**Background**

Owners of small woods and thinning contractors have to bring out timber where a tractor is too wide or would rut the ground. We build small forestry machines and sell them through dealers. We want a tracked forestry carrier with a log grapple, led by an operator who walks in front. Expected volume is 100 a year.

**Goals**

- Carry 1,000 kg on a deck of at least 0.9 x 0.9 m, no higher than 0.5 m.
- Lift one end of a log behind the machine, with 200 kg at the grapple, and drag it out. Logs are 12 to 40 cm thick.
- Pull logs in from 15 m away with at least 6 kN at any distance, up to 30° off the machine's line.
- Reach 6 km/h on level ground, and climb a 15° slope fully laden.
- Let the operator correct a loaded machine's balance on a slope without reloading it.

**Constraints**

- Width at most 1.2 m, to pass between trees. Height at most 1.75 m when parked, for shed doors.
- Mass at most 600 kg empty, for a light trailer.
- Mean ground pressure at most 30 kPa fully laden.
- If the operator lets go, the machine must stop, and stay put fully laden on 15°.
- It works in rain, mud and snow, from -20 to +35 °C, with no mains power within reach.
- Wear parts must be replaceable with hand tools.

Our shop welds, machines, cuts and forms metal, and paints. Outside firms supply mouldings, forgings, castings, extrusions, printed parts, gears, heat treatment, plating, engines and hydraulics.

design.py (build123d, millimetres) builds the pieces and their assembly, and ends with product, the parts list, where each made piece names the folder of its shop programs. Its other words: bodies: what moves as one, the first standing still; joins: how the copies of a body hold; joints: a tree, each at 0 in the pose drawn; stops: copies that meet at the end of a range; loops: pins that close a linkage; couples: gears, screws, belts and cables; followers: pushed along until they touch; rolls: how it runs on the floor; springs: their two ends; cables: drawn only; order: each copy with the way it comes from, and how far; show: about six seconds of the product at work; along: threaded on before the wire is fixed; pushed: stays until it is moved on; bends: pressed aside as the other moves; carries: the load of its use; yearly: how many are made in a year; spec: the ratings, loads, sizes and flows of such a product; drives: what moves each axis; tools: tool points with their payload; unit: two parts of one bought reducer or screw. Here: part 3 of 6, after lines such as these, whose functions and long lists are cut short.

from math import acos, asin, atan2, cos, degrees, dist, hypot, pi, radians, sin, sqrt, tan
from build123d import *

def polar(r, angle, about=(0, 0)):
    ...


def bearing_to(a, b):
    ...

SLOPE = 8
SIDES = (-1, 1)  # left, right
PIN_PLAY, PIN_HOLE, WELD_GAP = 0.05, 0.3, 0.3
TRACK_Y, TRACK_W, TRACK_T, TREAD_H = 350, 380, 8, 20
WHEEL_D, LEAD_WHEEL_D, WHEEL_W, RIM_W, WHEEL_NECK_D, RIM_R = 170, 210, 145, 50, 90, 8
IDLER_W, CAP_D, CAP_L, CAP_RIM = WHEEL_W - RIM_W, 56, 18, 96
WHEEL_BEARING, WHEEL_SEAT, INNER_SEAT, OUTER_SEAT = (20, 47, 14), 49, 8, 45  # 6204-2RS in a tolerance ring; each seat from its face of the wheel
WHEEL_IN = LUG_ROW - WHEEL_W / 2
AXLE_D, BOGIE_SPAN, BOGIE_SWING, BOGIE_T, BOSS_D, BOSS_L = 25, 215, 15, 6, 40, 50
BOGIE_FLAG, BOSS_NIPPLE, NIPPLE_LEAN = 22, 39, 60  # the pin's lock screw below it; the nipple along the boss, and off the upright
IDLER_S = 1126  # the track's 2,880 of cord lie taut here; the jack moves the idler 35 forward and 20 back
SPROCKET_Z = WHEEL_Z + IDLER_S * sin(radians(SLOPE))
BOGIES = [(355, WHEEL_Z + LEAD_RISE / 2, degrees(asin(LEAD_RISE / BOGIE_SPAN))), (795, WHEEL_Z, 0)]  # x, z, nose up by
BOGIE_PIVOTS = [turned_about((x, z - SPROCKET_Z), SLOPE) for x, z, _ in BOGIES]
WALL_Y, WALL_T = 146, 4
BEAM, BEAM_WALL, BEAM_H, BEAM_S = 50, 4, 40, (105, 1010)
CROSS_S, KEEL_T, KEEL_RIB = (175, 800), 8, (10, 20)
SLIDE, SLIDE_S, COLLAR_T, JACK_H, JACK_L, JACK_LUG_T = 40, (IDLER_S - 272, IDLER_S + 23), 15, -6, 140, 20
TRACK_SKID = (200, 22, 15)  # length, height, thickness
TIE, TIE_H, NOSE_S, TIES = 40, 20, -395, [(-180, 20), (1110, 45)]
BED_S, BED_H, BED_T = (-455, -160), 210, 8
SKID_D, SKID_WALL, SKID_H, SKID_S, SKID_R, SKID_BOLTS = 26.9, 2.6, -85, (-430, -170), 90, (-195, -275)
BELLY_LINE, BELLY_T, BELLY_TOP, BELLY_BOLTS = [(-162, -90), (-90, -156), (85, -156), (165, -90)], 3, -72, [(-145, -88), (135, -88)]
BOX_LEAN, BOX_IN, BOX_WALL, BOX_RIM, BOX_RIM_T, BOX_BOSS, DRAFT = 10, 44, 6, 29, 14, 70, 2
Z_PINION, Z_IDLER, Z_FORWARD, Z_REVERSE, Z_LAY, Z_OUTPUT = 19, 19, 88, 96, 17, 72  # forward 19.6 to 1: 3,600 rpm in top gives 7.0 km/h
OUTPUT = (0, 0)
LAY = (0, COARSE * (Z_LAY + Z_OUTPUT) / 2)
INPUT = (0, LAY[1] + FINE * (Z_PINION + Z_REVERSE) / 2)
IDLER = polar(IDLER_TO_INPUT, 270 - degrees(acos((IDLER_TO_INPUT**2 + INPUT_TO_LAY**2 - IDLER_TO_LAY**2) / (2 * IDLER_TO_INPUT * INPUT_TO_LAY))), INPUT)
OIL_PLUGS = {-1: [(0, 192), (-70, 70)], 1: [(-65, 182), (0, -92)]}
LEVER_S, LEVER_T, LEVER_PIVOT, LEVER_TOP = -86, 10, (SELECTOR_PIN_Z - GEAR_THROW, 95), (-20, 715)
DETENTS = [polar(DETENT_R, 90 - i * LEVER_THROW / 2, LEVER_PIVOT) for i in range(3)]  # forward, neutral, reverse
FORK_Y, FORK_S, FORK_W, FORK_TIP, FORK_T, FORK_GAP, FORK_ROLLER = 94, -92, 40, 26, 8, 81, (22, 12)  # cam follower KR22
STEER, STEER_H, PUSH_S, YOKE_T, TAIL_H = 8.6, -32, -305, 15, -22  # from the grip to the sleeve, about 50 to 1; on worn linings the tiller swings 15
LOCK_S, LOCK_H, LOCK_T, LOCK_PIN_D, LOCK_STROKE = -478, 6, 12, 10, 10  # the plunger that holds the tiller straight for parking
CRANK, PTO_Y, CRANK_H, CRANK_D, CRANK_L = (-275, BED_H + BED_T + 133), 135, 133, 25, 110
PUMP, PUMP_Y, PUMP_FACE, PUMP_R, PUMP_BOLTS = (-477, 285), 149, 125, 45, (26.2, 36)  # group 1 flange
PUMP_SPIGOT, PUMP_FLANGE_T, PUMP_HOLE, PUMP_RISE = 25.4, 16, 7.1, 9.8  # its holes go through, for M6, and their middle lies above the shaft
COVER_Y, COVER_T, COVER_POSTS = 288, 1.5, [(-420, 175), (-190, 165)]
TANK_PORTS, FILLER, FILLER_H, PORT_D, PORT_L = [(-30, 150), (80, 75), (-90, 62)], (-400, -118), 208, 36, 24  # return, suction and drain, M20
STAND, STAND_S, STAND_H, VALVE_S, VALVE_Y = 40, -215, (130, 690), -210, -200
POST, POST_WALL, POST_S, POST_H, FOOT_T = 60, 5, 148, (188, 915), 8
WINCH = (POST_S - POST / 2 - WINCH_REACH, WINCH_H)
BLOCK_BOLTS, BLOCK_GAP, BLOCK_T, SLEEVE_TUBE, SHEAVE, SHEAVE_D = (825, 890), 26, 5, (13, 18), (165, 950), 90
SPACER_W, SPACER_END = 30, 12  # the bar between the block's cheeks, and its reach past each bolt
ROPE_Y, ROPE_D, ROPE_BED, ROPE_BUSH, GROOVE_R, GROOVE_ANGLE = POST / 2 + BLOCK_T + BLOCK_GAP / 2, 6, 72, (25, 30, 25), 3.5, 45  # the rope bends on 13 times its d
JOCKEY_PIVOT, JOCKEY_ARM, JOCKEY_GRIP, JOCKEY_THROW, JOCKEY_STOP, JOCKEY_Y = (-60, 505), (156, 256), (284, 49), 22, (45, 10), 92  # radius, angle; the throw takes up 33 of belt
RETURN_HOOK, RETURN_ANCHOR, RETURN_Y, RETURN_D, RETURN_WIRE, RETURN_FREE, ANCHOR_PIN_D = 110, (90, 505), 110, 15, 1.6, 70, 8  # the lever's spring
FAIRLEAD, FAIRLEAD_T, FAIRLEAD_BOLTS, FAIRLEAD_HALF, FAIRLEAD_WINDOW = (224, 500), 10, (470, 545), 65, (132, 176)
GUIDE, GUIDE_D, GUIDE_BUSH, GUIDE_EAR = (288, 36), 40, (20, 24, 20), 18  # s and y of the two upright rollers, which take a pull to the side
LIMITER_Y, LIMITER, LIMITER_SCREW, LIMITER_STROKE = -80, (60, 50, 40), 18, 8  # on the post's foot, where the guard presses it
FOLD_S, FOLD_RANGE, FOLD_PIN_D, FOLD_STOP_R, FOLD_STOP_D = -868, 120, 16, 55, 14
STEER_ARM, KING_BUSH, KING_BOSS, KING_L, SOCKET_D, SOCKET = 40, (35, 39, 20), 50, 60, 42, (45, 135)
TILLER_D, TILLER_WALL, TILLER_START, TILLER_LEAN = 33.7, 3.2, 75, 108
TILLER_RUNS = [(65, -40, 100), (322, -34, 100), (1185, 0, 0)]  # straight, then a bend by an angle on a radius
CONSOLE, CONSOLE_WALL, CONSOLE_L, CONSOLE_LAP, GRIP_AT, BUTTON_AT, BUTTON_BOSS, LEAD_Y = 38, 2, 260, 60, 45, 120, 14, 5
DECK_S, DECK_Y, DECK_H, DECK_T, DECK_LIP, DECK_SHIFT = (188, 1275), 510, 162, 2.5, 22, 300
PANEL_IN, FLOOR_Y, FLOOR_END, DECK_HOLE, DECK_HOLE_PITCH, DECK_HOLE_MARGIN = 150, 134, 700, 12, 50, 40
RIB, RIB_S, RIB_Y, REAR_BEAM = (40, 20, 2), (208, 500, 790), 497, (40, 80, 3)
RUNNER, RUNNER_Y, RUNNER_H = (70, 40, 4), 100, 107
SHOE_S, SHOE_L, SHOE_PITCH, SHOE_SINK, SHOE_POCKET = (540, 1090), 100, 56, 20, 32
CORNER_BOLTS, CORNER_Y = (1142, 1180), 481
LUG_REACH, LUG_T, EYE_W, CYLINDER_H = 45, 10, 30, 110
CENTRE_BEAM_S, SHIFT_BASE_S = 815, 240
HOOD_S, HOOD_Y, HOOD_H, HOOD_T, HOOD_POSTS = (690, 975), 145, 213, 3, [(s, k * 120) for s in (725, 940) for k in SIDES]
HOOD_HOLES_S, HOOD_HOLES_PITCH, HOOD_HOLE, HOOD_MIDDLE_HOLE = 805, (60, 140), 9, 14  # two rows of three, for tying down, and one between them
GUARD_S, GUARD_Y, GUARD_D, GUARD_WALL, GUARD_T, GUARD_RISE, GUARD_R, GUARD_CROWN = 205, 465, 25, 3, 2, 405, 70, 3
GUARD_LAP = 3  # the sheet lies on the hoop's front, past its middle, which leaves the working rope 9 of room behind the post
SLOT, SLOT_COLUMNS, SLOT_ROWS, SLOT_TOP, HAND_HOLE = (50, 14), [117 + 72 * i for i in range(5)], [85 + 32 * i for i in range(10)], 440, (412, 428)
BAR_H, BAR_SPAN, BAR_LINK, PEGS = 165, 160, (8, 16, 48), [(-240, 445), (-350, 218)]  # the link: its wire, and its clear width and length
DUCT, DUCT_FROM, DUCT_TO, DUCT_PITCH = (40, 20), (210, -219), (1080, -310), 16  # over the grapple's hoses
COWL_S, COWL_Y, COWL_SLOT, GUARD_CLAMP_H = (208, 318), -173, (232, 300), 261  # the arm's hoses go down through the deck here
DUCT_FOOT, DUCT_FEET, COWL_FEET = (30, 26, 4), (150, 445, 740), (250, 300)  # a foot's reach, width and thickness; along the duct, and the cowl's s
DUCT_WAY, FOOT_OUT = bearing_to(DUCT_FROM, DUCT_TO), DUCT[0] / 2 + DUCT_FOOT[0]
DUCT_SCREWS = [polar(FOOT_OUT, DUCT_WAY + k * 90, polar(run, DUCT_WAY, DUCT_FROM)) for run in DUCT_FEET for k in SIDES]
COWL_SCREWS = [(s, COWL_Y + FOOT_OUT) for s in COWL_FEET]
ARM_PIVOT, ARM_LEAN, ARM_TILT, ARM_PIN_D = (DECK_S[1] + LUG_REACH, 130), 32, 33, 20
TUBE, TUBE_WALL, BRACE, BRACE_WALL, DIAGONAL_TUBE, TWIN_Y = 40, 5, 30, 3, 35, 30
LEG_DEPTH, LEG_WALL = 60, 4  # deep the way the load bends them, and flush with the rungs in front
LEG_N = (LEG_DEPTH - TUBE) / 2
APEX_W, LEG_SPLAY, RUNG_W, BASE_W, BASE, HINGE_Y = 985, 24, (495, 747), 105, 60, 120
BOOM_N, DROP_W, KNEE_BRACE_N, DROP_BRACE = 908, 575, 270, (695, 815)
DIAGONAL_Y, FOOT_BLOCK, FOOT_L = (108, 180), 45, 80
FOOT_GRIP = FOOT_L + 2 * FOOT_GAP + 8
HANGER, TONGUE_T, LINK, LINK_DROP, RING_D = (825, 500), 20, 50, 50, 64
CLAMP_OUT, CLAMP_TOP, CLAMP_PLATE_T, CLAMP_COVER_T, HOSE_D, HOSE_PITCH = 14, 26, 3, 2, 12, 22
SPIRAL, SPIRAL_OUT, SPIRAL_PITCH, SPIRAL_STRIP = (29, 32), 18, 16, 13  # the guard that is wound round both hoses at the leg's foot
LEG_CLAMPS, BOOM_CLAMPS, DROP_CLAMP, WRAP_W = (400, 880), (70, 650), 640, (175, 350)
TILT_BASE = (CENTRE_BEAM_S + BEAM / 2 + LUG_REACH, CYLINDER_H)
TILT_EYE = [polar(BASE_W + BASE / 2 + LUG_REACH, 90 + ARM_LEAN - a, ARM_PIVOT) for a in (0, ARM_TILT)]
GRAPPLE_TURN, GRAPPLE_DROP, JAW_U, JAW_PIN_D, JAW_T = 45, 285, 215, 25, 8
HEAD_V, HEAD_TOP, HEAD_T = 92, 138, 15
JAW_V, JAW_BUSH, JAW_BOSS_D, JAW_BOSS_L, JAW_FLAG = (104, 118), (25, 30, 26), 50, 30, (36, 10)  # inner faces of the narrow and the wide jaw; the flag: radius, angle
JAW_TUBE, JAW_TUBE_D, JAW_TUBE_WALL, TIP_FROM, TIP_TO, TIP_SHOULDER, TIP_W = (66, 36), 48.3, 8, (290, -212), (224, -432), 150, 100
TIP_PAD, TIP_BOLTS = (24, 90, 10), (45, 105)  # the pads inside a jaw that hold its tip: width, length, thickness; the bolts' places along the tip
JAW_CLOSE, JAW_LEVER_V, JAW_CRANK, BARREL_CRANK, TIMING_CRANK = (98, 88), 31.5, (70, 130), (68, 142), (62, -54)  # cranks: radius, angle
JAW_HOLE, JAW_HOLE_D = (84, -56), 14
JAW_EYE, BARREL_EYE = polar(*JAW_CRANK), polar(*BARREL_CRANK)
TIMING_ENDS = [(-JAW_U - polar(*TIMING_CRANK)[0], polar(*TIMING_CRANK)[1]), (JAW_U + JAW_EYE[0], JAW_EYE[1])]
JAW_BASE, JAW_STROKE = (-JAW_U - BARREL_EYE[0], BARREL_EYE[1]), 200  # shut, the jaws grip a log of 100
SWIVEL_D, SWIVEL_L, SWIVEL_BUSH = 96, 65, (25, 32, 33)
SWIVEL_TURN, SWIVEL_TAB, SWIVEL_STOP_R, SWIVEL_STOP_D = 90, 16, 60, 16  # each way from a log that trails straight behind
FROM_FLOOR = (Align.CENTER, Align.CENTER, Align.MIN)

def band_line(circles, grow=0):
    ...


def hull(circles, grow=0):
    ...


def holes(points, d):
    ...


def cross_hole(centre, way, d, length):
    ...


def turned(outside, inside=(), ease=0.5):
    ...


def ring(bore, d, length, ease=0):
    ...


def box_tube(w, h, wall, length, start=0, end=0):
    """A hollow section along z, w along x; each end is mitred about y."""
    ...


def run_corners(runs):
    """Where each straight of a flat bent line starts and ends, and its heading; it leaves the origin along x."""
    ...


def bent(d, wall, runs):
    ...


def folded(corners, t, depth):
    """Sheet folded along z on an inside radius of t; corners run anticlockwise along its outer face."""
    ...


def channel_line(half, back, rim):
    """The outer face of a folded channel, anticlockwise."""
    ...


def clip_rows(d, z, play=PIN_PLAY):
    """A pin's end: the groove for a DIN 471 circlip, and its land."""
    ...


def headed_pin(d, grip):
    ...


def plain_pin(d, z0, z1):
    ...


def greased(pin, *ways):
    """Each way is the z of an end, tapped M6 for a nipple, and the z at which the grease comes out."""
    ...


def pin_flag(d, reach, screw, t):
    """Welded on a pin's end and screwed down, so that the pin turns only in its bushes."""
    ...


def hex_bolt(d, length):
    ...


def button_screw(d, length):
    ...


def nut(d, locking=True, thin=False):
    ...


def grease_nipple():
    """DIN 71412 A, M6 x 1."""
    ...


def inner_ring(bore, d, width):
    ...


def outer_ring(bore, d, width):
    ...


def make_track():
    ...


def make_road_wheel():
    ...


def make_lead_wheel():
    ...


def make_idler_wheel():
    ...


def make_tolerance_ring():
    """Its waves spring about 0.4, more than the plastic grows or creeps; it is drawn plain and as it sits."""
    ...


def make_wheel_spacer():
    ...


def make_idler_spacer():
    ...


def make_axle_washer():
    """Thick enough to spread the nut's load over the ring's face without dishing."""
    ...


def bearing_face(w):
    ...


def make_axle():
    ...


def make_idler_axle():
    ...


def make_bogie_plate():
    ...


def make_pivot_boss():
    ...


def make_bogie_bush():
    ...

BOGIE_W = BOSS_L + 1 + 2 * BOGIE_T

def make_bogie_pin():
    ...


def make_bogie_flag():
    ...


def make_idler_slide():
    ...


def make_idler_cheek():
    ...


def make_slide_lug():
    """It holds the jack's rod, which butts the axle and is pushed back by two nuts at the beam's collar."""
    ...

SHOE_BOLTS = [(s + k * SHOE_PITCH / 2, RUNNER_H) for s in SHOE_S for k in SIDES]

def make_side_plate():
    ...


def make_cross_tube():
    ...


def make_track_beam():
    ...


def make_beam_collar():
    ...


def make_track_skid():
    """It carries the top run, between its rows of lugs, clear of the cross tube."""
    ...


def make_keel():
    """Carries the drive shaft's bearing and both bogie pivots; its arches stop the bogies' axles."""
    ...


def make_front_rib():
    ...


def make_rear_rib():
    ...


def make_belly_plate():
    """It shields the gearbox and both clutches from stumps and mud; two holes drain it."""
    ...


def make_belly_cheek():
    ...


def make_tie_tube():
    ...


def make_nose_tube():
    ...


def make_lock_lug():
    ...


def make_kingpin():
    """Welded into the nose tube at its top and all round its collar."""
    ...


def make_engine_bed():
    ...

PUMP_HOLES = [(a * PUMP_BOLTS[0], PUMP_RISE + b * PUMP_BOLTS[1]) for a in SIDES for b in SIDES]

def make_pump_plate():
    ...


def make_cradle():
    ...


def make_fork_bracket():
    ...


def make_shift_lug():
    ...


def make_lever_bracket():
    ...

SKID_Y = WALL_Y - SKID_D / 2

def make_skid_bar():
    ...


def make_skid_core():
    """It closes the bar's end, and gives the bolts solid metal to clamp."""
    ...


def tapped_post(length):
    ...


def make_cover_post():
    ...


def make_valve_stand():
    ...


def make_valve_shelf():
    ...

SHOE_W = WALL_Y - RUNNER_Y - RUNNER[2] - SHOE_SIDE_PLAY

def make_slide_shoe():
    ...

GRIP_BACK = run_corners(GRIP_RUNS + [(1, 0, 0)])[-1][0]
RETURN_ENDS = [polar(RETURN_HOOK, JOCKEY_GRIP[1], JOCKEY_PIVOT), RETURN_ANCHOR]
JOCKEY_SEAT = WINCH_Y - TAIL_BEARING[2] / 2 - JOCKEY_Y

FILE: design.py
def make_jockey_stud():
    return turned([(14, 0, 10), (22, 10, JOCKEY_SEAT), (16.98, JOCKEY_SEAT, JOCKEY_SEAT + 12.1), *clip_rows(17, JOCKEY_SEAT + 12.1, 0.02)])


def make_jockey_grip():
    return turned([(18, 0, 70)], ease=1.5)


def make_block_cheek():
    with BuildPart() as cheek:
        with BuildSketch():
            add(hull([(POST_S, BLOCK_BOLTS[0], 20), (*SHEAVE, SHEAVE_D / 2 + 3)]))
            holes([(POST_S, h) for h in BLOCK_BOLTS], 13)
            holes([SHEAVE], ROPE_BUSH[0] + PIN_HOLE)
        extrude(amount=BLOCK_T)
    return cheek.part


def make_block_spacer():
    """One solid bar under both bolts carries the outer cheek's half of the sheave's 20 kN."""
    with BuildPart() as spacer:
        with Locations((0, 0, sum(BLOCK_BOLTS) / 2)):
            Box(SPACER_W, BLOCK_GAP, BLOCK_BOLTS[1] - BLOCK_BOLTS[0] + 2 * SPACER_END)
        for h in BLOCK_BOLTS:
            cross_hole((0, 0, h), (0, 1, 0), 13, BLOCK_GAP)
    return spacer.part


def make_sheave():
    width, lean = ROPE_BUSH[2], radians(GROOVE_ANGLE / 2)
    point = ROPE_BED / 2 + GROOVE_R - GROOVE_R / sin(lean)
    with BuildPart() as sheave:
        add(ring(ROPE_BUSH[1], SHEAVE_D, width, 0.5))
        with BuildSketch(Plane.XZ):
            Polygon((point, width / 2), *[(SHEAVE_D / 2 + 1, width / 2 + k * (SHEAVE_D / 2 + 1 - point) * tan(lean)) for k in SIDES], align=None)
            fillet(vertices().sort_by(Axis.X)[0], GROOVE_R)
        revolve(axis=Axis.Z, mode=Mode.SUBTRACT)
    return sheave.part


BLOCK_W = BLOCK_GAP + 2 * BLOCK_T
SHEAVE_PIN_WAY = (clip_rows(ROPE_BUSH[0], BLOCK_W + 0.3)[-1][2], BLOCK_W / 2)


def make_sheave_pin():
    return greased(headed_pin(ROPE_BUSH[0], BLOCK_W), SHEAVE_PIN_WAY)


# ---- Deck
PANEL_L = DECK_S[1] - DECK_S[0] - 8  # room for the welds, and for the raised arm's legs
DECK_TOP = DECK_H + DECK_T
RUNNER_END = DECK_S[1] - REAR_BEAM[0]
PANEL_LINE = [(DECK_Y, DECK_TOP - DECK_LIP), (DECK_Y, DECK_TOP), (PANEL_IN, DECK_TOP)]
HOOD_LINE = channel_line(HOOD_Y, HOOD_H, DECK_TOP + 2)
RUNNER_LINE = [(RUNNER[1], RUNNER[0] / 2), (0, RUNNER[0] / 2), (0, -RUNNER[0] / 2), (RUNNER[1], -RUNNER[0] / 2)]


def make_runner():
    return folded(RUNNER_LINE, RUNNER[2], RUNNER_END - DECK_S[0])


def make_deck_rib():
    return box_tube(*RIB, 2 * RIB_Y)


def make_floor_rib():
    return box_tube(*RIB, 2 * (RUNNER_Y + RUNNER[1]))


def make_rear_beam():
    return box_tube(*REAR_BEAM, 2 * RIB_Y)


def make_centre_beam():
    return box_tube(BEAM, BEAM, BEAM_WALL, 2 * RUNNER_Y)


def deck_panel(k):
    """Perforated, with its outer edge folded down; x runs outward, z along the deck, and the rear lies toward k."""
    rows = range(-20, 21)
    spots = [(PANEL_IN + DECK_HOLE_MARGIN + DECK_HOLE_PITCH * (j + i % 2 / 2), DECK_HOLE_PITCH * i / 2) for i in rows for j in range(6) if j + i % 2 < 6]
    along = lambda s: k * (s - sum(DECK_S) / 2)
    under_cowl = lambda y, z: k < 0 and y < DUCT[0] / 2 - COWL_Y + DECK_HOLE and z > along(COWL_S[1])
    screws = [(-y, along(s)) for s, y in DUCT_SCREWS] * (k < 0)
    with BuildPart() as panel:
        add(folded(PANEL_LINE, DECK_T, PANEL_L))
        with BuildSketch(Plane.XZ.offset(-DECK_TOP)):
            with Locations(*[(y, z) for y, z in spots if abs(z) < 480 and not under_cowl(y, z) and all(dist((y, z), p) > 18 for p in screws)]):
                Circle(DECK_HOLE / 2)
            if k < 0:
                with Locations((-COWL_Y, along(sum(COWL_SLOT) / 2))):
                    RectangleRounded(2 * DUCT_PITCH + 2, COWL_SLOT[1] - COWL_SLOT[0], 6)
                with Locations(*screws):
                    Circle(4.5)
            with Locations(*[(CORNER_Y, along(s)) for s in CORNER_BOLTS]):
                Circle(5.5)
        extrude(amount=DECK_T, mode=Mode.SUBTRACT)
    return panel.part


def make_left_panel():
    return deck_panel(-1)


def make_right_panel():
    return deck_panel(1)


def make_deck_floor():
    with BuildPart() as floor:
        with BuildSketch():
            with Locations(((DECK_S[0] + FLOOR_END) / 2, 0)):
                RectangleRounded(FLOOR_END - DECK_S[0], 2 * FLOOR_Y, 4)
            holes(COWL_SCREWS, 9)
        extrude(amount=DECK_T)
    return floor.part


DUCT_LINE = channel_line(DUCT[0] / 2, DUCT[1], 0)


def make_hose_duct():
    """Logs lie on it, and not on the hoses. Like the cowl, it is screwed down over them once they are laid."""
    return folded(DUCT_LINE, DECK_T, dist(DUCT_FROM, DUCT_TO))


def make_hose_cowl():
    return folded(DUCT_LINE, DECK_T, COWL_S[1] - COWL_S[0])


def make_duct_foot():
    reach, width, t = DUCT_FOOT
    with BuildPart() as foot:
        with BuildSketch():
            Rectangle(reach, width, align=(Align.MAX, Align.CENTER))
            Circle(width / 2)
            holes([(0, 0)], 9)
        extrude(amount=t)
    return foot.part


def lug(t, bore):
    with BuildPart() as part:
        with BuildSketch():
            with Locations((-LUG_REACH / 2, 0)):
                Rectangle(LUG_REACH, 46)
            Circle(23)
            holes([(0, 0)], bore)
        extrude(amount=t)
    return part.part


def make_lug():
    return lug(LUG_T, ARM_PIN_D + PIN_HOLE)


def make_corner_lug():
    top = DECK_H - 4
    with BuildPart() as part:
        with BuildSketch():
            add(hull([(CORNER_BOLTS[0] - 12, top - 8, 8), (RUNNER_END, top - 64, 10), (DECK_S[1], top - 64, 10), (*ARM_PIVOT, top - ARM_PIVOT[1])]))
            holes([ARM_PIVOT], ARM_PIN_D + PIN_HOLE)
        extrude(amount=8)
    return part.part


def make_corner_strap():
    with BuildPart() as strap:
        with BuildSketch():
            with Locations(((CORNER_BOLTS[0] - 20 + RUNNER_END) / 2, 0)):
                Rectangle(RUNNER_END - CORNER_BOLTS[0] + 20, 2 * (RIB_Y - CORNER_Y))
            holes([(s, 0) for s in CORNER_BOLTS], 11)
        extrude(amount=10)
    return strap.part


def make_hood_post():
    return tapped_post(HOOD_H - HOOD_T - RUNNER_H - RUNNER[0] / 2)


def make_hood():
    middle = sum(HOOD_S) / 2
    with BuildPart() as hood:
        add(folded(HOOD_LINE, HOOD_T, HOOD_S[1] - HOOD_S[0]))
        for s, y in HOOD_POSTS:
            cross_hole((y, HOOD_H, s - middle), (0, 1, 0), 9, 4 * HOOD_T)
        with BuildSketch(Plane((0, HOOD_H, HOOD_HOLES_S - middle), x_dir=(0, 0, 1), z_dir=(0, -1, 0))):
            Circle(HOOD_MIDDLE_HOLE / 2)
            with GridLocations(*HOOD_HOLES_PITCH, 3, 2):
                Circle(HOOD_HOLE / 2)
        extrude(amount=HOOD_T, mode=Mode.SUBTRACT)
    return hood.part


GUARD_CORNER = 90 - GUARD_CROWN
GUARD_RUN = (GUARD_Y - GUARD_R * (1 - sin(radians(GUARD_CROWN))) - 600 * sin(radians(GUARD_CROWN))) / cos(radians(GUARD_CROWN))
GUARD_RUNS = [(GUARD_RISE, GUARD_CORNER, GUARD_R), (GUARD_RUN, 2 * GUARD_CROWN, 600), (GUARD_RUN, GUARD_CORNER, GUARD_R), (GUARD_RISE, 0, 0)]
BAR_BOLTS = [(k * BAR_SPAN / 2, BAR_H) for k in SIDES]
HOSE_GATE = ((DUCT_FROM[1] + COWL_Y) / 2, 96, 60)  # y, width, height


def make_guard_hoop():
    return bent(GUARD_D, GUARD_WALL, GUARD_RUNS)


def make_guard_sheet():
    edge, inside = GUARD_Y + GUARD_LAP, GUARD_R + GUARD_LAP
    corner = (GUARD_Y - GUARD_R, GUARD_RISE)
    crown = corner[1] + GUARD_R * cos(radians(GUARD_CROWN)) + GUARD_RUN * sin(radians(GUARD_CROWN)) - 600 * cos(radians(GUARD_CROWN))
    with BuildPart() as sheet:
        with BuildSketch():
            with BuildLine():
                shoulder, peak = polar(inside, GUARD_CORNER, corner), polar(600 + GUARD_LAP, GUARD_CORNER, (0, crown))
                Polyline((0, 0), (edge, 0), (edge, GUARD_RISE))
                CenterArc(corner, inside, 0, GUARD_CORNER)
                Line(shoulder, peak)
                mirror(about=Plane.YZ)
                CenterArc((0, crown), 600 + GUARD_LAP, GUARD_CORNER, 2 * GUARD_CROWN)
            make_face()
            with Locations(*[(k * y, h) for k in SIDES for y in SLOT_COLUMNS for h in SLOT_ROWS + [SLOT_TOP] * (y < 400) if all(dist((k * y, h), p) > 36 for p in PEGS)]):
                SlotOverall(*SLOT, mode=Mode.SUBTRACT)
            with Locations(*[(k * HAND_HOLE[0], HAND_HOLE[1] - 8) for k in SIDES]):
                SlotOverall(56, 32, rotation=90, mode=Mode.SUBTRACT)
            with Locations((HOSE_GATE[0], 0)):
                RectangleRounded(HOSE_GATE[1], 2 * HOSE_GATE[2], 20, mode=Mode.SUBTRACT)
            with Locations((0, FAIRLEAD[1] - DECK_TOP)):
                RectangleRounded(*FAIRLEAD_WINDOW, 6, mode=Mode.SUBTRACT)
            holes(BAR_BOLTS, 11)
        extrude(amount=GUARD_T)
    return sheet.part


PEG_BEND = 80
PEG_RUNS = [(58, PEG_BEND, 16), (25, 0, 0)]
BAR_RUNS = [(45, 90, 16), (BAR_SPAN - 32, 90, 16), (45, 0, 0)]


def make_peg():
    return bent(10, 0, PEG_RUNS)


def make_lashing_bar():
    return bent(10, 0, BAR_RUNS)


def make_bar_link():
    """A strap hooks into it. It hangs by the inside of its top, on the origin."""
    wire, width, length = BAR_LINK
    path = band_line([(0, -width / 2, width / 2), (0, width / 2 - length, width / 2)], wire / 2)
    with BuildPart() as link:
        with BuildSketch(Plane(path @ 0, z_dir=path % 0)):
            Circle(wire / 2)
        sweep(path=path)
    return link.part


CHEEK_S, GUIDE_GRIP = (POST_S - 20, GUIDE[0] - GUIDE_D / 2 - 2), 2 * (FAIRLEAD_HALF + FAIRLEAD_T)


def make_fairlead_cheek():
    """Bolted to the post, which takes the rope's pull; it stands out through a window in the guard."""
    with BuildPart() as cheek:
        with BuildSketch():
            with Locations((sum(CHEEK_S) / 2, FAIRLEAD[1])):
                Rectangle(CHEEK_S[1] - CHEEK_S[0], 2 * FAIRLEAD_HALF)
            fillet(vertices().group_by(Axis.X)[0], 16)
            holes([(POST_S, bolt) for bolt in FAIRLEAD_BOLTS], 13)
            holes([FAIRLEAD], ROPE_BUSH[0] + PIN_HOLE)
        extrude(amount=FAIRLEAD_T)
    return cheek.part


def make_fairlead_floor():
    """It joins both cheeks into a channel, close under the rope; the top stays open, for the rope to be laid in."""
    front, rear = POST_S + POST / 2 + 4, GUIDE[0] + GUIDE_EAR
    with BuildPart() as floor:
        with BuildSketch():
            with Locations(((front + rear) / 2, 0)):
                RectangleRounded(rear - front, 2 * (GUIDE[1] + GUIDE_EAR), GUIDE_EAR)
            holes([(GUIDE[0], k * GUIDE[1]) for k in SIDES], GUIDE_BUSH[0] + PIN_HOLE)
        extrude(amount=FAIRLEAD_T)
    return floor.part


def make_guide_lug():
    """On a cheek's top edge; the main roller lifts out between the two."""
    with BuildPart() as part:
        with BuildSketch():
            with Locations((GUIDE[0], POST / 2)):
                Rectangle(GUIDE[0] - FAIRLEAD[0] - 6, GUIDE[1] + GUIDE_EAR - POST / 2, align=(Align.MAX, Align.MIN))
            with Locations(GUIDE):
                Circle(GUIDE_EAR)
            holes([GUIDE], GUIDE_BUSH[0] + PIN_HOLE)
        extrude(amount=FAIRLEAD_T / 2, both=True)
    return part.part


def make_guide_roller():
    return ring(GUIDE_BUSH[1], GUIDE_D, 2 * FAIRLEAD_HALF - 1, 0.8)


def make_guide_pin():
    return headed_pin(GUIDE_BUSH[0], GUIDE_GRIP)


ROLLER_W, FAIRLEAD_W = POST - 1, POST + 2 * FAIRLEAD_T


def make_fairlead_roller():
    rim = ROPE_BED + 2 * ROPE_D
    return turned([(rim, 0, 3), (rim, 3, 12, ROPE_BED), (ROPE_BED, 12, ROLLER_W - 12), (ROPE_BED, ROLLER_W - 12, ROLLER_W - 3, rim), (rim, ROLLER_W - 3, ROLLER_W)],
                  [(ROPE_BUSH[1], 0, ROLLER_W)])


FAIRLEAD_PIN, FAIRLEAD_PIN_WAY, COTTER_Z = [(32, -4, 0), (ROPE_BUSH[0] - PIN_PLAY, 0, FAIRLEAD_W + 10)], (-4, FAIRLEAD_W / 2), FAIRLEAD_W + 2.5


def make_fairlead_pin():
    """It comes out by hand, with the roller, when the rope is reeved."""
    with BuildPart() as pin:
        add(greased(turned(FAIRLEAD_PIN, ease=0.8), FAIRLEAD_PIN_WAY))
        cross_hole((0, 0, COTTER_Z), (1, 0, 0), 4.5, 30)
    return pin.part


COTTER_RUNS = [(55, 180, 5), (22.2, -36, 6), (1, 72, 14.5), (1, -36, 6), (6, 0, 0)]


def make_fairlead_clip():
    return bent(4, 0, COTTER_RUNS)


def make_rope_hook():
    """It hangs by its eye, on the origin."""
    with BuildPart() as hook:
        with BuildSketch():
            add(hull([(0, 0, 20), (0, -88, 40)]))
            holes([(0, 0)], 22)
            holes([(0, -84)], 38)
            with Locations((22, -62)):
                Rectangle(44, 12, rotation=45, mode=Mode.SUBTRACT)
        extrude(amount=14)
    return hook.part


def make_cylinder_pin():
    return headed_pin(ARM_PIN_D, EYE_W + 1 + 2 * LUG_T)


SHIFT_LENGTH = CENTRE_BEAM_S - BEAM / 2 - LUG_REACH - SHIFT_BASE_S


# ---- Arm
BOOM_UNDER = APEX_W - TUBE / 2
SPLAY = tan(radians(LEG_SPLAY))


def leg_y(w, inner=False):
    return TWIN_Y + (BOOM_UNDER - w) * SPLAY - inner * TUBE / 2 / cos(radians(LEG_SPLAY))


LEG_L = (BOOM_UNDER - FOOT_BLOCK / 2) / cos(radians(LEG_SPLAY))


def along_leg(w):
    return (w - FOOT_BLOCK / 2) / cos(radians(LEG_SPLAY))


def make_leg():
    return box_tube(TUBE, LEG_DEPTH, LEG_WALL, LEG_L, LEG_SPLAY, LEG_SPLAY)


def make_foot_block():
    with BuildPart() as foot:
        Box(LEG_DEPTH + 10, FOOT_BLOCK, FOOT_L, align=FROM_FLOOR)
        with Locations((-LEG_N, 0)):
            Hole((ARM_PIN_D + 0.5) / 2)
    return foot.part


def make_foot_pin():
    return headed_pin(ARM_PIN_D, FOOT_GRIP)


def rung(size, wall, w):
    return box_tube(size, size, wall, 2 * leg_y(w, True), LEG_SPLAY, -LEG_SPLAY)


def make_base_beam():
    return rung(BASE, 4, BASE_W)


def make_lower_rung():
    return rung(BRACE, BRACE_WALL, RUNG_W[0])


def make_upper_rung():
    return rung(TUBE, TUBE_WALL, RUNG_W[1])


DIAGONAL = [(DIAGONAL_Y[0], BASE_W + BASE / 2), (DIAGONAL_Y[1], RUNG_W[0] - BRACE / 2)]
KNEE_BRACE = [(TUBE / 2, RUNG_W[1]), (KNEE_BRACE_N, BOOM_UNDER)]
NOSE_BRACE = [(DROP_BRACE[0], BOOM_UNDER), (BOOM_N - TUBE / 2, DROP_BRACE[1])]

def make_diagonal():
    lean = 90 - bearing_to(*DIAGONAL)
    return box_tube(DIAGONAL_TUBE, DIAGONAL_TUBE, 3, dist(*DIAGONAL), lean, lean)


def make_knee_brace():
    rise = bearing_to(*KNEE_BRACE)
    return box_tube(BRACE, BRACE, BRACE_WALL, dist(*KNEE_BRACE), -rise, 90 - rise)


def make_nose_brace():
    fall = -bearing_to(*NOSE_BRACE)
    return box_tube(BRACE, BRACE, BRACE_WALL, dist(*NOSE_BRACE), fall - 90, fall)


BOOM_START = -20


def make_boom():
    return box_tube(TUBE, TUBE, TUBE_WALL, BOOM_N - BOOM_START, 0, 45)


def make_drop():
    return box_tube(TUBE, TUBE, TUBE_WALL, APEX_W - DROP_W, -45, 0)


def make_boom_spacer():
    with BuildPart() as spacer:
        with BuildSketch():
            RectangleRounded(60, TUBE, 3)
        extrude(amount=TONGUE_T)
    return spacer.part


def make_tongue():
    with BuildPart() as tongue:
        with BuildSketch():
            add(hull([(*HANGER, 25), (BOOM_N - 10, DROP_W + 8, 27)]))
            add(hull([(BOOM_N - 10, DROP_W + 8, 27), (BOOM_N, DROP_W + 100, 14)]))
            holes([HANGER], 24)
        extrude(amount=TONGUE_T)
    return tongue.part


def make_lifting_ring():
    with BuildPart() as hoop:
        Torus(RING_D / 2, 4)
    return hoop.part


def make_hinge_arm():
    with BuildPart() as part:
        with BuildSketch():
            with Locations((0, (BASE_W - BASE / 2) / 2)):
                Rectangle(38, BASE_W - BASE / 2)
            Circle(24)
            holes([(0, 0)], 24)
        extrude(amount=TONGUE_T)
    return part.part


def make_hinge_pin():
    return headed_pin(ARM_PIN_D, TONGUE_T + 1 + 2 * LUG_T)


def make_clamp_plate():
    with BuildPart() as plate:
        Box(26, 34, CLAMP_PLATE_T, align=FROM_FLOOR)
        Cylinder(5, 3 * CLAMP_PLATE_T, align=FROM_FLOOR)
        Hole(3)
    return plate.part


def make_hose_clamp():
    with BuildPart() as clamp:
        with Locations((0, 0, CLAMP_PLATE_T)):
            Box(26, 44, CLAMP_TOP - CLAMP_COVER_T - CLAMP_PLATE_T, align=FROM_FLOOR)
            Cylinder(5.2, 2 * CLAMP_PLATE_T + 0.5, align=FROM_FLOOR, mode=Mode.SUBTRACT)
        Hole(3.3)
        for k in SIDES:
            cross_hole((0, k * HOSE_PITCH / 2, CLAMP_OUT), (1, 0, 0), HOSE_D + 0.4, 26)
    return clamp.part


def make_clamp_cover():
    with BuildPart() as cover:
        with BuildSketch(Plane.XY.offset(CLAMP_TOP)):
            RectangleRounded(26, 44, 3)
            holes([(0, 0)], 6.6)
        extrude(amount=-CLAMP_COVER_T)
    return cover.part


def make_spiral_guard():
    inner, outer = (d / 2 for d in SPIRAL)
    turns = round((along_leg(WRAP_W[1]) - along_leg(WRAP_W[0]) - SPIRAL_STRIP) / SPIRAL_PITCH)
    with BuildPart() as spiral:
        with BuildSketch(Plane.XZ):
            with Locations((inner, 0)):
                Rectangle(outer - inner, SPIRAL_STRIP, align=Align.MIN)
        sweep(path=Edge.make_helix(SPIRAL_PITCH, turns * SPIRAL_PITCH, inner), is_frenet=True)
    return spiral.part


# ---- Hanger and grapple
LINK_SLOT, LINK_BEVEL = 29, 14


def make_cross_link():
    """A fork on the arm's pin, along y, above an eye on the swivel's pin, along x."""
    with BuildPart() as link:
        with Locations((0, 0, -LINK_DROP / 2)):
            Box(LINK, LINK, LINK + LINK_DROP)
        chamfer(link.edges().filter_by(Axis.X).group_by(Axis.Z)[0] + link.edges().filter_by(Axis.Y).group_by(Axis.Z)[-1], LINK_BEVEL)
        Box(LINK, TONGUE_T + 1, 2 * LINK_SLOT, mode=Mode.SUBTRACT)
        cross_hole((0, 0, 0), (0, 1, 0), ARM_PIN_D + 0.1, LINK)
        cross_hole((0, 0, -LINK_DROP), (1, 0, 0), ARM_PIN_D + 0.1, LINK)
    return link.part


def make_link_pin():
    return headed_pin(ARM_PIN_D, LINK)


def make_swivel_pin():
    return headed_pin(ARM_PIN_D, LINK + 1 + 2 * LUG_T)


SWIVEL_TOP = HEAD_TOP + 2 + SWIVEL_L
EAR_RISE = GRAPPLE_DROP - LINK_DROP - SWIVEL_TOP


def make_swivel_body():
    return turned([(SWIVEL_D - 14, 0, 12, SWIVEL_D), (SWIVEL_D, 12, SWIVEL_L)], [(SWIVEL_BUSH[1], 0, SWIVEL_BUSH[2]), (48, SWIVEL_BUSH[2], SWIVEL_L)], 1)


def make_swivel_ear():
    with BuildPart() as ear:
        with BuildSketch():
            with Locations((0, -EAR_RISE / 2)):
                Rectangle(46, EAR_RISE)
            Circle(23)
            holes([(0, 0)], ARM_PIN_D + PIN_HOLE)
        extrude(amount=LUG_T)
    return ear.part


SWIVEL_STOPS = [polar(SWIVEL_STOP_R, k * (SWIVEL_TURN + degrees(asin((SWIVEL_TAB + SWIVEL_STOP_D) / 2 / SWIVEL_STOP_R)))) for k in SIDES]


def make_swivel_stop():
    return turned([(SWIVEL_STOP_D, 0, 40)], ease=0)


def make_swivel_tab():
    with BuildPart() as tab:
        with BuildSketch():
            Rectangle(SWIVEL_STOP_R + 8, SWIVEL_TAB, align=(Align.MIN, Align.CENTER))
            holes([(0, 0)], SWIVEL_D)
        extrude(amount=LUG_T)
    return tab.part


STEM_NUT = HEAD_TOP + 2 + SWIVEL_BUSH[2] + 3.2


def make_swivel_stem():
    under = HEAD_TOP - HEAD_T
    return turned([(56, under - 8, under), (40, under, HEAD_TOP + 1.5), (25 - PIN_PLAY, HEAD_TOP + 1.5, STEM_NUT), (16.4, STEM_NUT, STEM_NUT + 4),
                   (20, STEM_NUT + 4, STEM_NUT + 28)], ease=0.8)


def make_head_top():
    with BuildPart() as top:
        with BuildSketch():
            Rectangle(130, 2 * HEAD_V)
            holes([(0, 0)], 40 + WELD_GAP)
            holes(SWIVEL_STOPS, SWIVEL_STOP_D + WELD_GAP)
        extrude(amount=HEAD_T)
    return top.part


def make_head_side():
    half = [(112, -100), (160, -72), (JAW_U - 10, -46), (JAW_U + 40, -30), (JAW_U + 40, 24), (JAW_U - 4, 48), (168, 84), (78, HEAD_TOP - 4)]
    with BuildPart() as side:
        with BuildSketch():
            Polygon(*half, *[(-u, z) for u, z in half[::-1]], align=None)
            fillet(vertices(), 30)
            holes([(k * JAW_U, 0) for k in SIDES], JAW_BOSS_D + WELD_GAP)
            holes([(k * (JAW_U + JAW_EYE[0]), JAW_EYE[1] - 4) for k in SIDES], 16)
        extrude(amount=JAW_T)
    return side.part


TIP_WAY, TIP_L = bearing_to(TIP_FROM, TIP_TO), dist(TIP_FROM, TIP_TO)


def make_jaw_side():
    end = polar(TIP_SHOULDER, TIP_WAY, TIP_FROM)
    point = polar(9, TIP_WAY - 90, end)
    with BuildPart() as side:
        with BuildSketch():
            with BuildLine():
                Polyline(TIP_FROM, end, point)
                ThreePointArc(point, (233, -228), (196, -138))
                ThreePointArc((196, -138), (152, -100), (95, -90))
                Line((95, -90), (30, -100))
                ThreePointArc((30, -100), (-36, -80), (-62, -10))
                ThreePointArc((-62, -10), (-40, 35), (0, 56))
                ThreePointArc((0, 56), (62, 72), (125, 42))
                ThreePointArc((125, 42), (246, -62), TIP_FROM)
            make_face()
            holes([(0, 0)], JAW_PIN_D)
            holes([polar(*JAW_FLAG)], 8)
            holes([polar(*TIMING_CRANK)], 32)
            holes([JAW_HOLE], JAW_HOLE_D)
        extrude(amount=JAW_T)
    return side.part


def jaw_tip(v):
    half = [(v + JAW_T, 0), (v + JAW_T, TIP_SHOULDER), (TIP_W / 2, TIP_L)]
    with BuildPart() as tip:
        with BuildSketch():
            Polygon(*half, *[(-x, y) for x, y in half[::-1]], align=None)
            with Locations((0, 10)):
                SlotOverall(250, 2 * (v - TIP_PAD[0]), rotation=90, mode=Mode.SUBTRACT)
            fillet(vertices(), 5)
            holes([(k * (v - TIP_PAD[0] / 2), y) for k in SIDES for y in TIP_BOLTS], 9)
        extrude(amount=JAW_T)
    return tip.part


def make_narrow_tip():
    return jaw_tip(JAW_V[0])


def make_wide_tip():
    return jaw_tip(JAW_V[1])


def make_tip_pad():
    """Welded inside a jaw's side and tapped, so that a worn tip comes off with a spanner."""
    width, length, t = TIP_PAD
    with BuildPart() as pad:
        with BuildSketch():
            with Locations((0, sum(TIP_BOLTS) / 2)):
                Rectangle(width, length)
            holes([(0, y) for y in TIP_BOLTS], 8)
        extrude(amount=-t)
    return pad.part


def make_narrow_tube():
    return ring(JAW_TUBE_D - 2 * JAW_TUBE_WALL, JAW_TUBE_D, 2 * JAW_V[0])


def make_wide_tube():
    return ring(JAW_TUBE_D - 2 * JAW_TUBE_WALL, JAW_TUBE_D, 2 * JAW_V[1])


def make_jaw_boss():
    """Each pair is reamed in line, once it is welded into the head."""
    return ring(JAW_BUSH[1], JAW_BOSS_D, JAW_BOSS_L, 0.8)


def jaw_lever(ram_eye, timed):
    with BuildPart() as lever:
        with BuildSketch():
            add(hull([(0, 0, 27), (*JAW_TUBE, 35), (*ram_eye, 22)]))
            if timed:
                add(hull([(0, 0, 27), (*polar(*TIMING_CRANK), 21), (*JAW_TUBE, 30)]))
            holes([(0, 0)], JAW_PIN_D + 0.5)
            holes([JAW_TUBE], JAW_TUBE_D + WELD_GAP)
            holes([ram_eye] + [polar(*TIMING_CRANK)] * timed, ARM_PIN_D + PIN_HOLE)
        extrude(amount=LUG_T)
    return lever.part


def make_narrow_lever():
    return jaw_lever(BARREL_EYE, True)


def make_wide_lever():
    return jaw_lever(JAW_EYE, False)


TIMING_V, TIMING_T, TIMING_L = JAW_LEVER_V + LUG_T + 0.5, 12, dist(*TIMING_ENDS)


def make_timing_link():
    with BuildPart() as link:
        with BuildSketch():
            with Locations((TIMING_L / 2, 0)):
                Rectangle(TIMING_L, 26)
            with Locations((0, 0), (TIMING_L, 0)):
                Circle(20)
            holes([(0, 0), (TIMING_L, 0)], ARM_PIN_D + PIN_HOLE)
        extrude(amount=TIMING_T)
    return link.part


JAW_PIN_ENDS = [v + 2 * JAW_T for v in JAW_V]
JAW_PIN_WAYS = [[(k * end, k * (v - 0.5 - JAW_BOSS_L / 2)) for k in SIDES] for end, v in zip(JAW_PIN_ENDS, JAW_V)]


def jaw_pin(n):
    return greased(plain_pin(JAW_PIN_D, -JAW_PIN_ENDS[n], JAW_PIN_ENDS[n]), *JAW_PIN_WAYS[n])


def make_jaw_pin():
    return jaw_pin(0)


def make_wide_jaw_pin():
    return jaw_pin(1)


def make_jaw_flag():
    return pin_flag(JAW_PIN_D, JAW_FLAG[0], 8, JAW_T)


def make_timing_pin():
    return headed_pin(ARM_PIN_D, 2 * (TIMING_V + TIMING_T))


def make_barrel_pin():
    return headed_pin(ARM_PIN_D, 2 * (JAW_LEVER_V + LUG_T))


# ---- Frames
X, Y, Z = Vector(1, 0, 0), Vector(0, 1, 0), Vector(0, 0, 1)


def at(origin, z=Z, x=None):
    return Plane(origin, x_dir=x or (Z if abs(Vector(z).normalized().X) > 0.9 else X), z_dir=z).location


def across(point, y, k=1, x=X):
    """At an (s, h) of a side view, with the piece's z pointing to the side k."""
    return at((point[0], y, point[1]), k * Y, x)


def upright(y, t, point=(0, 0), angle=0):
    """A plate drawn in the side view, t thick about y."""
    return across(point, y + t / 2, -1) * Rot(0, 0, angle)


def toward(a, b):
    return Vector(b[0] - a[0], 0, b[1] - a[1]).normalized()


def strut(a, b, y=0):
    """Along a to b of a side view, with the piece's y on the frame's y."""
    return at((a[0], y, a[1]), toward(a, b), Y.cross(toward(a, b)))


def on_z(point, z, k=1, angle=0):
    return Pos(*point, z) * Rot(0, 0, angle) * Rot(90 - 90 * k, 0, 0)


def clipped(pins, grip):
    return [p * Pos(0, 0, grip + 0.35) for p in pins]


def meshed(centre, teeth, angle, mate, mate_teeth):
    """The angle of a tooth of the mate, when a tooth of the first wheel stands at angle."""
    line = bearing_to(centre, mate)
    return line + 180 - 180 / mate_teeth + (line - angle) * teeth / mate_teeth


CH = Pos(0, 0, SPROCKET_Z) * Rot(0, SLOPE, 0)
GB = CH * Rot(0, -BOX_LEAN, 0) * at((0, 0, 0), Y, -X)
EN = CH * across(CRANK, PTO_Y, 1, -X)
PU = CH * across(PUMP, 0, 1, -X)
WI = CH * across(WINCH, 0, 1, -X)
VA = CH * Pos(VALVE_S, VALVE_Y, STAND_H[1] + 6)
FOLD = CH * upright(0, 0, (FOLD_S, STEER_H))
TILLER = FOLD * Rot(0, 0, TILLER_LEAN) * Pos(TILLER_START, 0)
HANDLE = TILLER * Location(*run_corners(TILLER_RUNS)[-1][1:]) * at((-CONSOLE_LAP, 0, 0), X, -Y)
HAND_LEVERS = [HANDLE * at((0, 26, GRIP_AT + GRIP_BACK[1]), Y, -X), HANDLE * at((0, -115, GRIP_AT + GRIP_BACK[1]), -Y, (-1, 0, -1))]  # brake, throttle
END_ON = at((0, 0, 0), X, Y)  # a piece drawn as seen from behind
GU = CH * Pos(GUARD_S - GUARD_T / 2, 0, DECK_TOP) * END_ON
AR = CH * Pos(ARM_PIVOT[0], 0, ARM_PIVOT[1]) * Rot(0, -ARM_LEAN, 0)
HA = Pos((AR * Pos(HANGER[0], 0, HANGER[1])).position)
GR = HA * Pos(0, 0, -GRAPPLE_DROP) * Rot(0, 0, GRAPPLE_TURN)
JAWS = [GR * Pos(k * JAW_U, 0, 0) * Rot(0, 0, 90 - 90 * k) for k in SIDES]  # narrow, wide
TIPS = [j * at((TIP_FROM[0], 0, TIP_FROM[1]), toward(TIP_FROM, TIP_TO).cross(Y), -Y) for j in JAWS]
SHAFTS = [GB * on_z(OUTPUT, 0, k) for k in SIDES]
BOGIE = [Pos(x, k * TRACK_Y, z) * Rot(0, rise, 0) for k in SIDES for x, z, rise in BOGIES]
AXLES = [b * Pos(e * BOGIE_SPAN / 2, 0, 0) for b in BOGIE for e in SIDES] + [CH * Pos(IDLER_S, k * TRACK_Y, 0) for k in SIDES]
HUBS = [a * across((0, 0), k * WHEEL_IN, k) for a in AXLES for k in SIDES]
LEAD_HUBS, ROAD_HUBS, IDLER_HUBS = (0, 1, 8, 9), (2, 3, 4, 5, 6, 7, 10, 11, 12, 13, 14, 15), (16, 17, 18, 19)
HUB_W = [IDLER_W if i in IDLER_HUBS else WHEEL_W for i in range(len(HUBS))]
LEGS = [AR * at((LEG_N, k * leg_y(FOOT_BLOCK / 2), FOOT_BLOCK / 2), (0, -k * SPLAY, 1), (0, -k, -SPLAY)) for k in SIDES]
BOOMS = [AR * at((BOOM_START, k * TWIN_Y, APEX_W), X, Z) for k in SIDES]
DROPS = [AR * at((BOOM_N, k * TWIN_Y, APEX_W), -Z, X) for k in SIDES]
CLAMPS = [LEGS[0] * at((0, LEG_DEPTH / 2, along_leg(w)), Y, Z) for w in LEG_CLAMPS] + [BOOMS[0] * at((TUBE / 2, 0, n - BOOM_START), X, Z)
    for n in BOOM_CLAMPS] + [DROPS[0] * at((TUBE / 2, 0, APEX_W - DROP_CLAMP), X, Z)]
GUARD_CLAMPS = [GU * at((y, GUARD_CLAMP_H, 0), -Z, Y) for y in (COWL_Y, DUCT_FROM[1])]
SHIFT = CH * at((SHIFT_BASE_S, 0, CYLINDER_H), X, -Z)
TILT = CH * strut(TILT_BASE, TILT_EYE[0]) * Rot(0, 0, 180)
CLAMP_RAM = GR * strut(JAW_BASE, TIMING_ENDS[1]) * Rot(0, 0, 180)
LAY_TURN = meshed(OUTPUT, Z_OUTPUT, 0, LAY, Z_LAY) - 3 * 360 / Z_LAY
IDLER_TURN = meshed(LAY, Z_FORWARD, LAY_TURN, IDLER, Z_IDLER)
INPUT_TURN = meshed(IDLER, Z_IDLER, IDLER_TURN, INPUT, Z_PINION)
IN = GB * on_z(INPUT, 0, 1, INPUT_TURN)
LA = GB * on_z(LAY, 0, 1, LAY_TURN)
JO = CH * upright(JOCKEY_Y + 5, 10, JOCKEY_PIVOT)
LEVER = CH * Pos(LEVER_S - LEVER_T, 0, 0) * END_ON
DETENT = LEVER * Pos(*DETENTS[0], LEVER_T)
KING = CH * at((NOSE_S, 0, TIE_H + TIE / 2), -Z)
LOCK = CH * Pos(LOCK_S, 0, LOCK_H + LOCK_T)
LIMIT = CH * Pos(POST_S, LIMITER_Y, POST_H[0])
PLUNGER_AXIS = LIMIT * at((0, 0, LIMITER[2] / 2), X)
GUIDES = [CH * at((GUIDE[0], k * GUIDE[1], FAIRLEAD[1]), -Z) for k in SIDES]
FORK_PINS = [CH * at((0, k * FORK_Y, j * FORK_GAP / 2), -j * Z) for k in SIDES for j in SIDES]
BOSSES = [CH * across(p, k * (TRACK_Y - BOSS_L / 2), k, toward((0, 0), polar(1, 90 - NIPPLE_LEAN))) for k in SIDES for p in BOGIE_PIVOTS]
RETURN = CH * strut(*RETURN_ENDS, RETURN_Y) * Pos(0, 0, ANCHOR_PIN_D / 2)
DUCTS = [CH * at(((a[0] + b[0]) / 2, (a[1] + b[1]) / 2, DECK_TOP), (*polar(1, bearing_to(a, b)), 0), (*polar(1, bearing_to(a, b) + 90), 0))
         for a, b in ((DUCT_FROM, DUCT_TO), [(s, COWL_Y) for s in COWL_S])]
CYLINDER_PINS = [CH * across(p, -EYE_W / 2 - 0.5 - LUG_T) for p in ((SHIFT_BASE_S, CYLINDER_H), (SHIFT_BASE_S + SHIFT_LENGTH, CYLINDER_H), TILT_BASE, TILT_EYE[0])]

if __name__ == "__main__":
    lug_y = EYE_W / 2 + 0.5 + LUG_T / 2
    bogie_pins = [b * across((0, 0), k * BOGIE_W / 2, -k, -Z) for b, k in zip(BOGIE, (-1, -1, 1, 1))]
    jacks = [CH * at((BEAM_S[1], k * TRACK_Y, JACK_H), X) for k in SIDES]
    jack_end = IDLER_S - AXLE_D / 2
    fork_pivots = [CH * Pos(FORK_S, k * FORK_Y, -FORK_GAP / 2 - FORK_T) for k in SIDES]
    fold_pin = FOLD * on_z((0, 0), SOCKET_D / 2 + 6, -1)
    sheave_pin = CH * across(SHEAVE, POST / 2)
    fairlead_pin = CH * across(FAIRLEAD, FAIRLEAD_W / 2, -1, Z)
    guide_pins = [p * Pos(0, 0, -GUIDE_GRIP / 2) for p in GUIDES]
    hinge_pins = [CH * across(ARM_PIVOT, k * (HINGE_Y + TONGUE_T / 2 + 0.5 + LUG_T), -k) for k in SIDES]
    foot_pins = [CH * across(ARM_PIVOT, k * (RIB_Y + 8), -k) for k in SIDES]
    pump_seats = [PU * on_z(p, z, k) for z, k in ((PUMP_FACE + 6, 1), (PUMP_FACE - PUMP_FLANGE_T, -1)) for p in PUMP_HOLES]
    link_pin = HA * across((0, 0), -LINK / 2)
    swivel_pin = HA * at((LINK / 2 + 0.5 + LUG_T, 0, -LINK_DROP), -X)
    jaw_pins = [j * across((0, 0), 0, k, toward((0, 0), polar(1, JAW_FLAG[1]))) for j, k in zip(JAWS, SIDES)]
    jaw_flags = [p * Pos(0, 0, -end) for p, end in zip(jaw_pins, JAW_PIN_ENDS)]
    tip_pads = [p * Pos(-k * (v - TIP_PAD[0] / 2), 0, 0) for p, v in zip(TIPS, JAW_V) for k in SIDES]
    jaw_bosses = [GR * across((j * JAW_U, 0), k * (v - 0.5), -k) for j, v in zip(SIDES, JAW_V) for k in SIDES]
    nipples = ([p * at((BOSS_D / 2, 0, BOSS_NIPPLE), X) for p in BOSSES] + [sheave_pin * Pos(0, 0, SHEAVE_PIN_WAY[0]), fairlead_pin * on_z((0, 0), FAIRLEAD_PIN_WAY[0], -1)]
               + [p * on_z((0, 0), k * end, k) for p, end in zip(jaw_pins, JAW_PIN_ENDS) for k in SIDES])
    duct_feet = [CH * on_z(p, DECK_TOP, 1, angle) for p, angle in [*zip(DUCT_SCREWS, [DUCT_WAY + k * 90 for k in SIDES] * 3), *[(p, 90) for p in COWL_SCREWS]]]
    filler = CH * Pos(*FILLER, FILLER_H)
    timing_pins = [GR * across(p, -TIMING_V - TIMING_T) for p in TIMING_ENDS]
    barrel_pin = CLAMP_RAM * across((0, 0), JAW_LEVER_V + LUG_T, -1)
    wheel_seats = [h * Pos(0, 0, z) for h, w in zip(HUBS, HUB_W) for z in (INNER_SEAT, w - OUTER_SEAT)]
    flanges = [CH * across((0, 0), k * (TRACK_Y + KEEL_T / 2), k) for k in SIDES]
    cups = [CH * across((0, 0), 0, k) for k in SIDES]
    seats = lambda centre, k, z=BOX_IN: GB * on_z(centre, k * z, k)
    oil_ports = [seats(p, k, BOX_BOSS) for k in SIDES for p in OIL_PLUGS[k]]
    copies = lambda piece, places: [place * piece for place in places]
    assembly = Compound(children=[
        *copies(make_side_plate(), [CH * upright(k * (WALL_Y + WALL_T / 2), WALL_T) for k in SIDES]),  # Side plate
        *copies(make_cross_tube(), [CH * across((s, BEAM_H), BEAM / 2 - TRACK_Y) for s in CROSS_S]),  # Cross tube
        *copies(make_track_beam(), [CH * at((BEAM_S[0], k * TRACK_Y, BEAM_H), X) for k in SIDES]),  # Track beam
        *copies(make_keel(), [CH * upright(k * TRACK_Y, KEEL_T) for k in SIDES]),  # Keel
        *copies(make_pivot_boss(), BOSSES),  # Pivot boss
        *copies(make_front_rib(), [CH * Pos(s, k * TRACK_Y + j * (KEEL_T + KEEL_RIB[1]) / 2, h + BOSS_D / 2) for s, h in BOGIE_PIVOTS[:1] for k in SIDES for j in SIDES]),  # Front rib
        *copies(make_rear_rib(), [CH * Pos(s, k * TRACK_Y + j * (KEEL_T + KEEL_RIB[1]) / 2, h + BOSS_D / 2) for s, h in BOGIE_PIVOTS[1:] for k in SIDES for j in SIDES]),  # Rear rib
        *copies(make_beam_collar(), [CH * Pos(BEAM_S[1], k * TRACK_Y, 0) * END_ON for k in SIDES]),  # Beam collar
        *copies(make_track_skid(), [CH * upright(k * TRACK_Y, TRACK_SKID[2], (CROSS_S[1], BEAM_H + BEAM / 2)) for k in SIDES]),  # Track skid
        *copies(make_tie_tube(), [CH * across(p, -WALL_Y) for p in TIES]),  # Tie tube
        CH * across((NOSE_S, TIE_H), -WALL_Y, 1, Z) * make_nose_tube(),  # Nose tube-1
        KING * make_kingpin(),  # Kingpin-1
        LOCK * Pos(0, 0, -LOCK_T) * make_lock_lug(),  # Lock lug-1
        CH * Pos(0, 0, BED_H) * make_engine_bed(),  # Engine bed-1
        CH * upright(PUMP_FACE + 3, 6) * make_pump_plate(),  # Pump plate-1
        CH * upright(-BOX_RIM_T - 4, 8) * make_cradle(),  # Cradle-1
        *copies(make_fork_bracket(), [CH * across((FORK_S, 0), k * (FORK_Y - 16), k, Z) for k in SIDES]),  # Fork bracket
        *copies(make_shift_lug(), [CH * upright(k * lug_y, LUG_T) for k in SIDES]),  # Shift lug
        CH * Pos(LEVER_S, 0, 0) * END_ON * make_lever_bracket(),  # Lever bracket-1
        CH * at((SKID_S[1], SKID_Y, SKID_H), Z, -X) * make_skid_bar(),  # Skid bar-1
        *copies(make_skid_core(), [CH * at((SKID_S[1], k * SKID_Y, SKID_H), -X) for k in SIDES]),  # Skid core
        *copies(hex_bolt(8, 45), [CH * across((s, SKID_H), k * (WALL_Y + WALL_T), k) for k in SIDES for s in SKID_BOLTS]),  # Skid bolt
        *copies(nut(8), [CH * across((s, SKID_H), k * (WALL_Y - SKID_D), -k) for k in SIDES for s in SKID_BOLTS]),  # Skid nut
        CH * upright(0, 0) * make_belly_plate(),  # Belly plate-1
        *copies(make_belly_cheek(), [CH * upright(k * (WALL_Y - BELLY_T / 2), BELLY_T) for k in SIDES]),  # Belly cheek
        *copies(hex_bolt(8, 16), [CH * across(p, k * (WALL_Y + WALL_T), k) for k in SIDES for p in BELLY_BOLTS]),  # Belly bolt
        *copies(nut(8, False), [CH * across(p, k * (WALL_Y - BELLY_T), -k) for k in SIDES for p in BELLY_BOLTS]),  # Belly nut
        *copies(make_cover_post(), [CH * across(p, WALL_Y + WALL_T) for p in COVER_POSTS]),  # Cover post
        CH * Pos(STAND_S, -WALL_Y - WALL_T - STAND / 2, STAND_H[0]) * make_valve_stand(),  # Valve stand-1
        VA * Pos(0, 0, -6) * make_valve_shelf(),  # Valve shelf-1
        *copies(make_slide_shoe(), [CH * across((s, RUNNER_H), k * WALL_Y, -k) for k in SIDES for s in SHOE_S]),  # Slide shoe
        *copies(button_screw(10, 40), [CH * across(p, k * (WALL_Y + WALL_T), k) for k in SIDES for p in SHOE_BOLTS]),  # Shoe screw
        *copies(ring(10.5, 20, 2), [CH * across(p, k * (WALL_Y - SHOE_W + SHOE_SINK), -k) for k in SIDES for p in SHOE_BOLTS]),  # Shoe washer
        *copies(nut(10), [CH * across(p, k * (WALL_Y - SHOE_W + SHOE_SINK - 2), -k) for k in SIDES for p in SHOE_BOLTS]),  # Shoe nut

        *copies(make_track(), [upright(k * TRACK_Y, 0) for k in SIDES]),  # Track
        *copies(make_bogie_bush(), BOSSES),  # Bogie bush
        *copies(grease_nipple(), nipples),  # Grease nipple
        *copies(make_bogie_plate(), [b * upright(k * (BOSS_L + 1 + BOGIE_T) / 2, BOGIE_T) for b in BOGIE for k in SIDES]),  # Bogie plate
        *copies(make_axle(), [a * across((0, 0), 0) for a in AXLES[:-2]]),  # Axle
        *copies(make_idler_axle(), [a * across((0, 0), 0) for a in AXLES[-2:]]),  # Idler axle
        *copies(make_bogie_pin(), bogie_pins),  # Bogie pin
        *copies(make_bogie_flag(), [p * Pos(0, 0, -BOGIE_T) for p in bogie_pins]),  # Bogie flag
        *copies(button_screw(6, 12), [p * on_z((BOGIE_FLAG, 0), -BOGIE_T, -1) for p in bogie_pins]),  # Bogie screw
        *copies(make_idler_slide(), [CH * at((SLIDE_S[0], k * TRACK_Y, BEAM_H), X) for k in SIDES]),  # Idler slide
        *copies(make_idler_cheek(), [CH * upright(k * TRACK_Y + j * (SLIDE + BOGIE_T) / 2, BOGIE_T, (IDLER_S, 0)) for k in SIDES for j in SIDES]),  # Idler cheek
        *copies(make_slide_lug(), [CH * Pos(jack_end - JACK_LUG_T, k * TRACK_Y, 0) * END_ON for k in SIDES]),  # Slide lug
        *copies(turned([(16, -JACK_L, 0)], ease=0), [p * Pos(0, 0, jack_end - BEAM_S[1]) for p in jacks]),  # Jack rod
        *copies(nut(16, False), [p * on_z((0, 0), z, k) for p in jacks for z, k in ((COLLAR_T, 1), (0, -1))]),  # Jack nut
        *copies(make_lead_wheel(), [HUBS[i] for i in LEAD_HUBS]),  # Lead wheel
        *copies(make_road_wheel(), [HUBS[i] for i in ROAD_HUBS]),  # Road wheel
        *copies(make_idler_wheel(), [HUBS[i] for i in IDLER_HUBS]),  # Idler wheel
        *copies(inner_ring(*WHEEL_BEARING), wheel_seats),  # Wheel inner ring
        *copies(outer_ring(*WHEEL_BEARING), wheel_seats),  # Wheel outer ring
        *copies(make_tolerance_ring(), wheel_seats),  # Tolerance ring
        *copies(make_wheel_spacer(), [h * Pos(0, 0, INNER_SEAT + WHEEL_BEARING[2]) for h in HUBS[:-4]]),  # Wheel spacer
        *copies(make_idler_spacer(), [h * Pos(0, 0, INNER_SEAT + WHEEL_BEARING[2]) for h in HUBS[-4:]]),  # Idler spacer
        *copies(make_axle_washer(), [h * Pos(0, 0, bearing_face(w)) for h, w in zip(HUBS, HUB_W)]),  # Axle washer
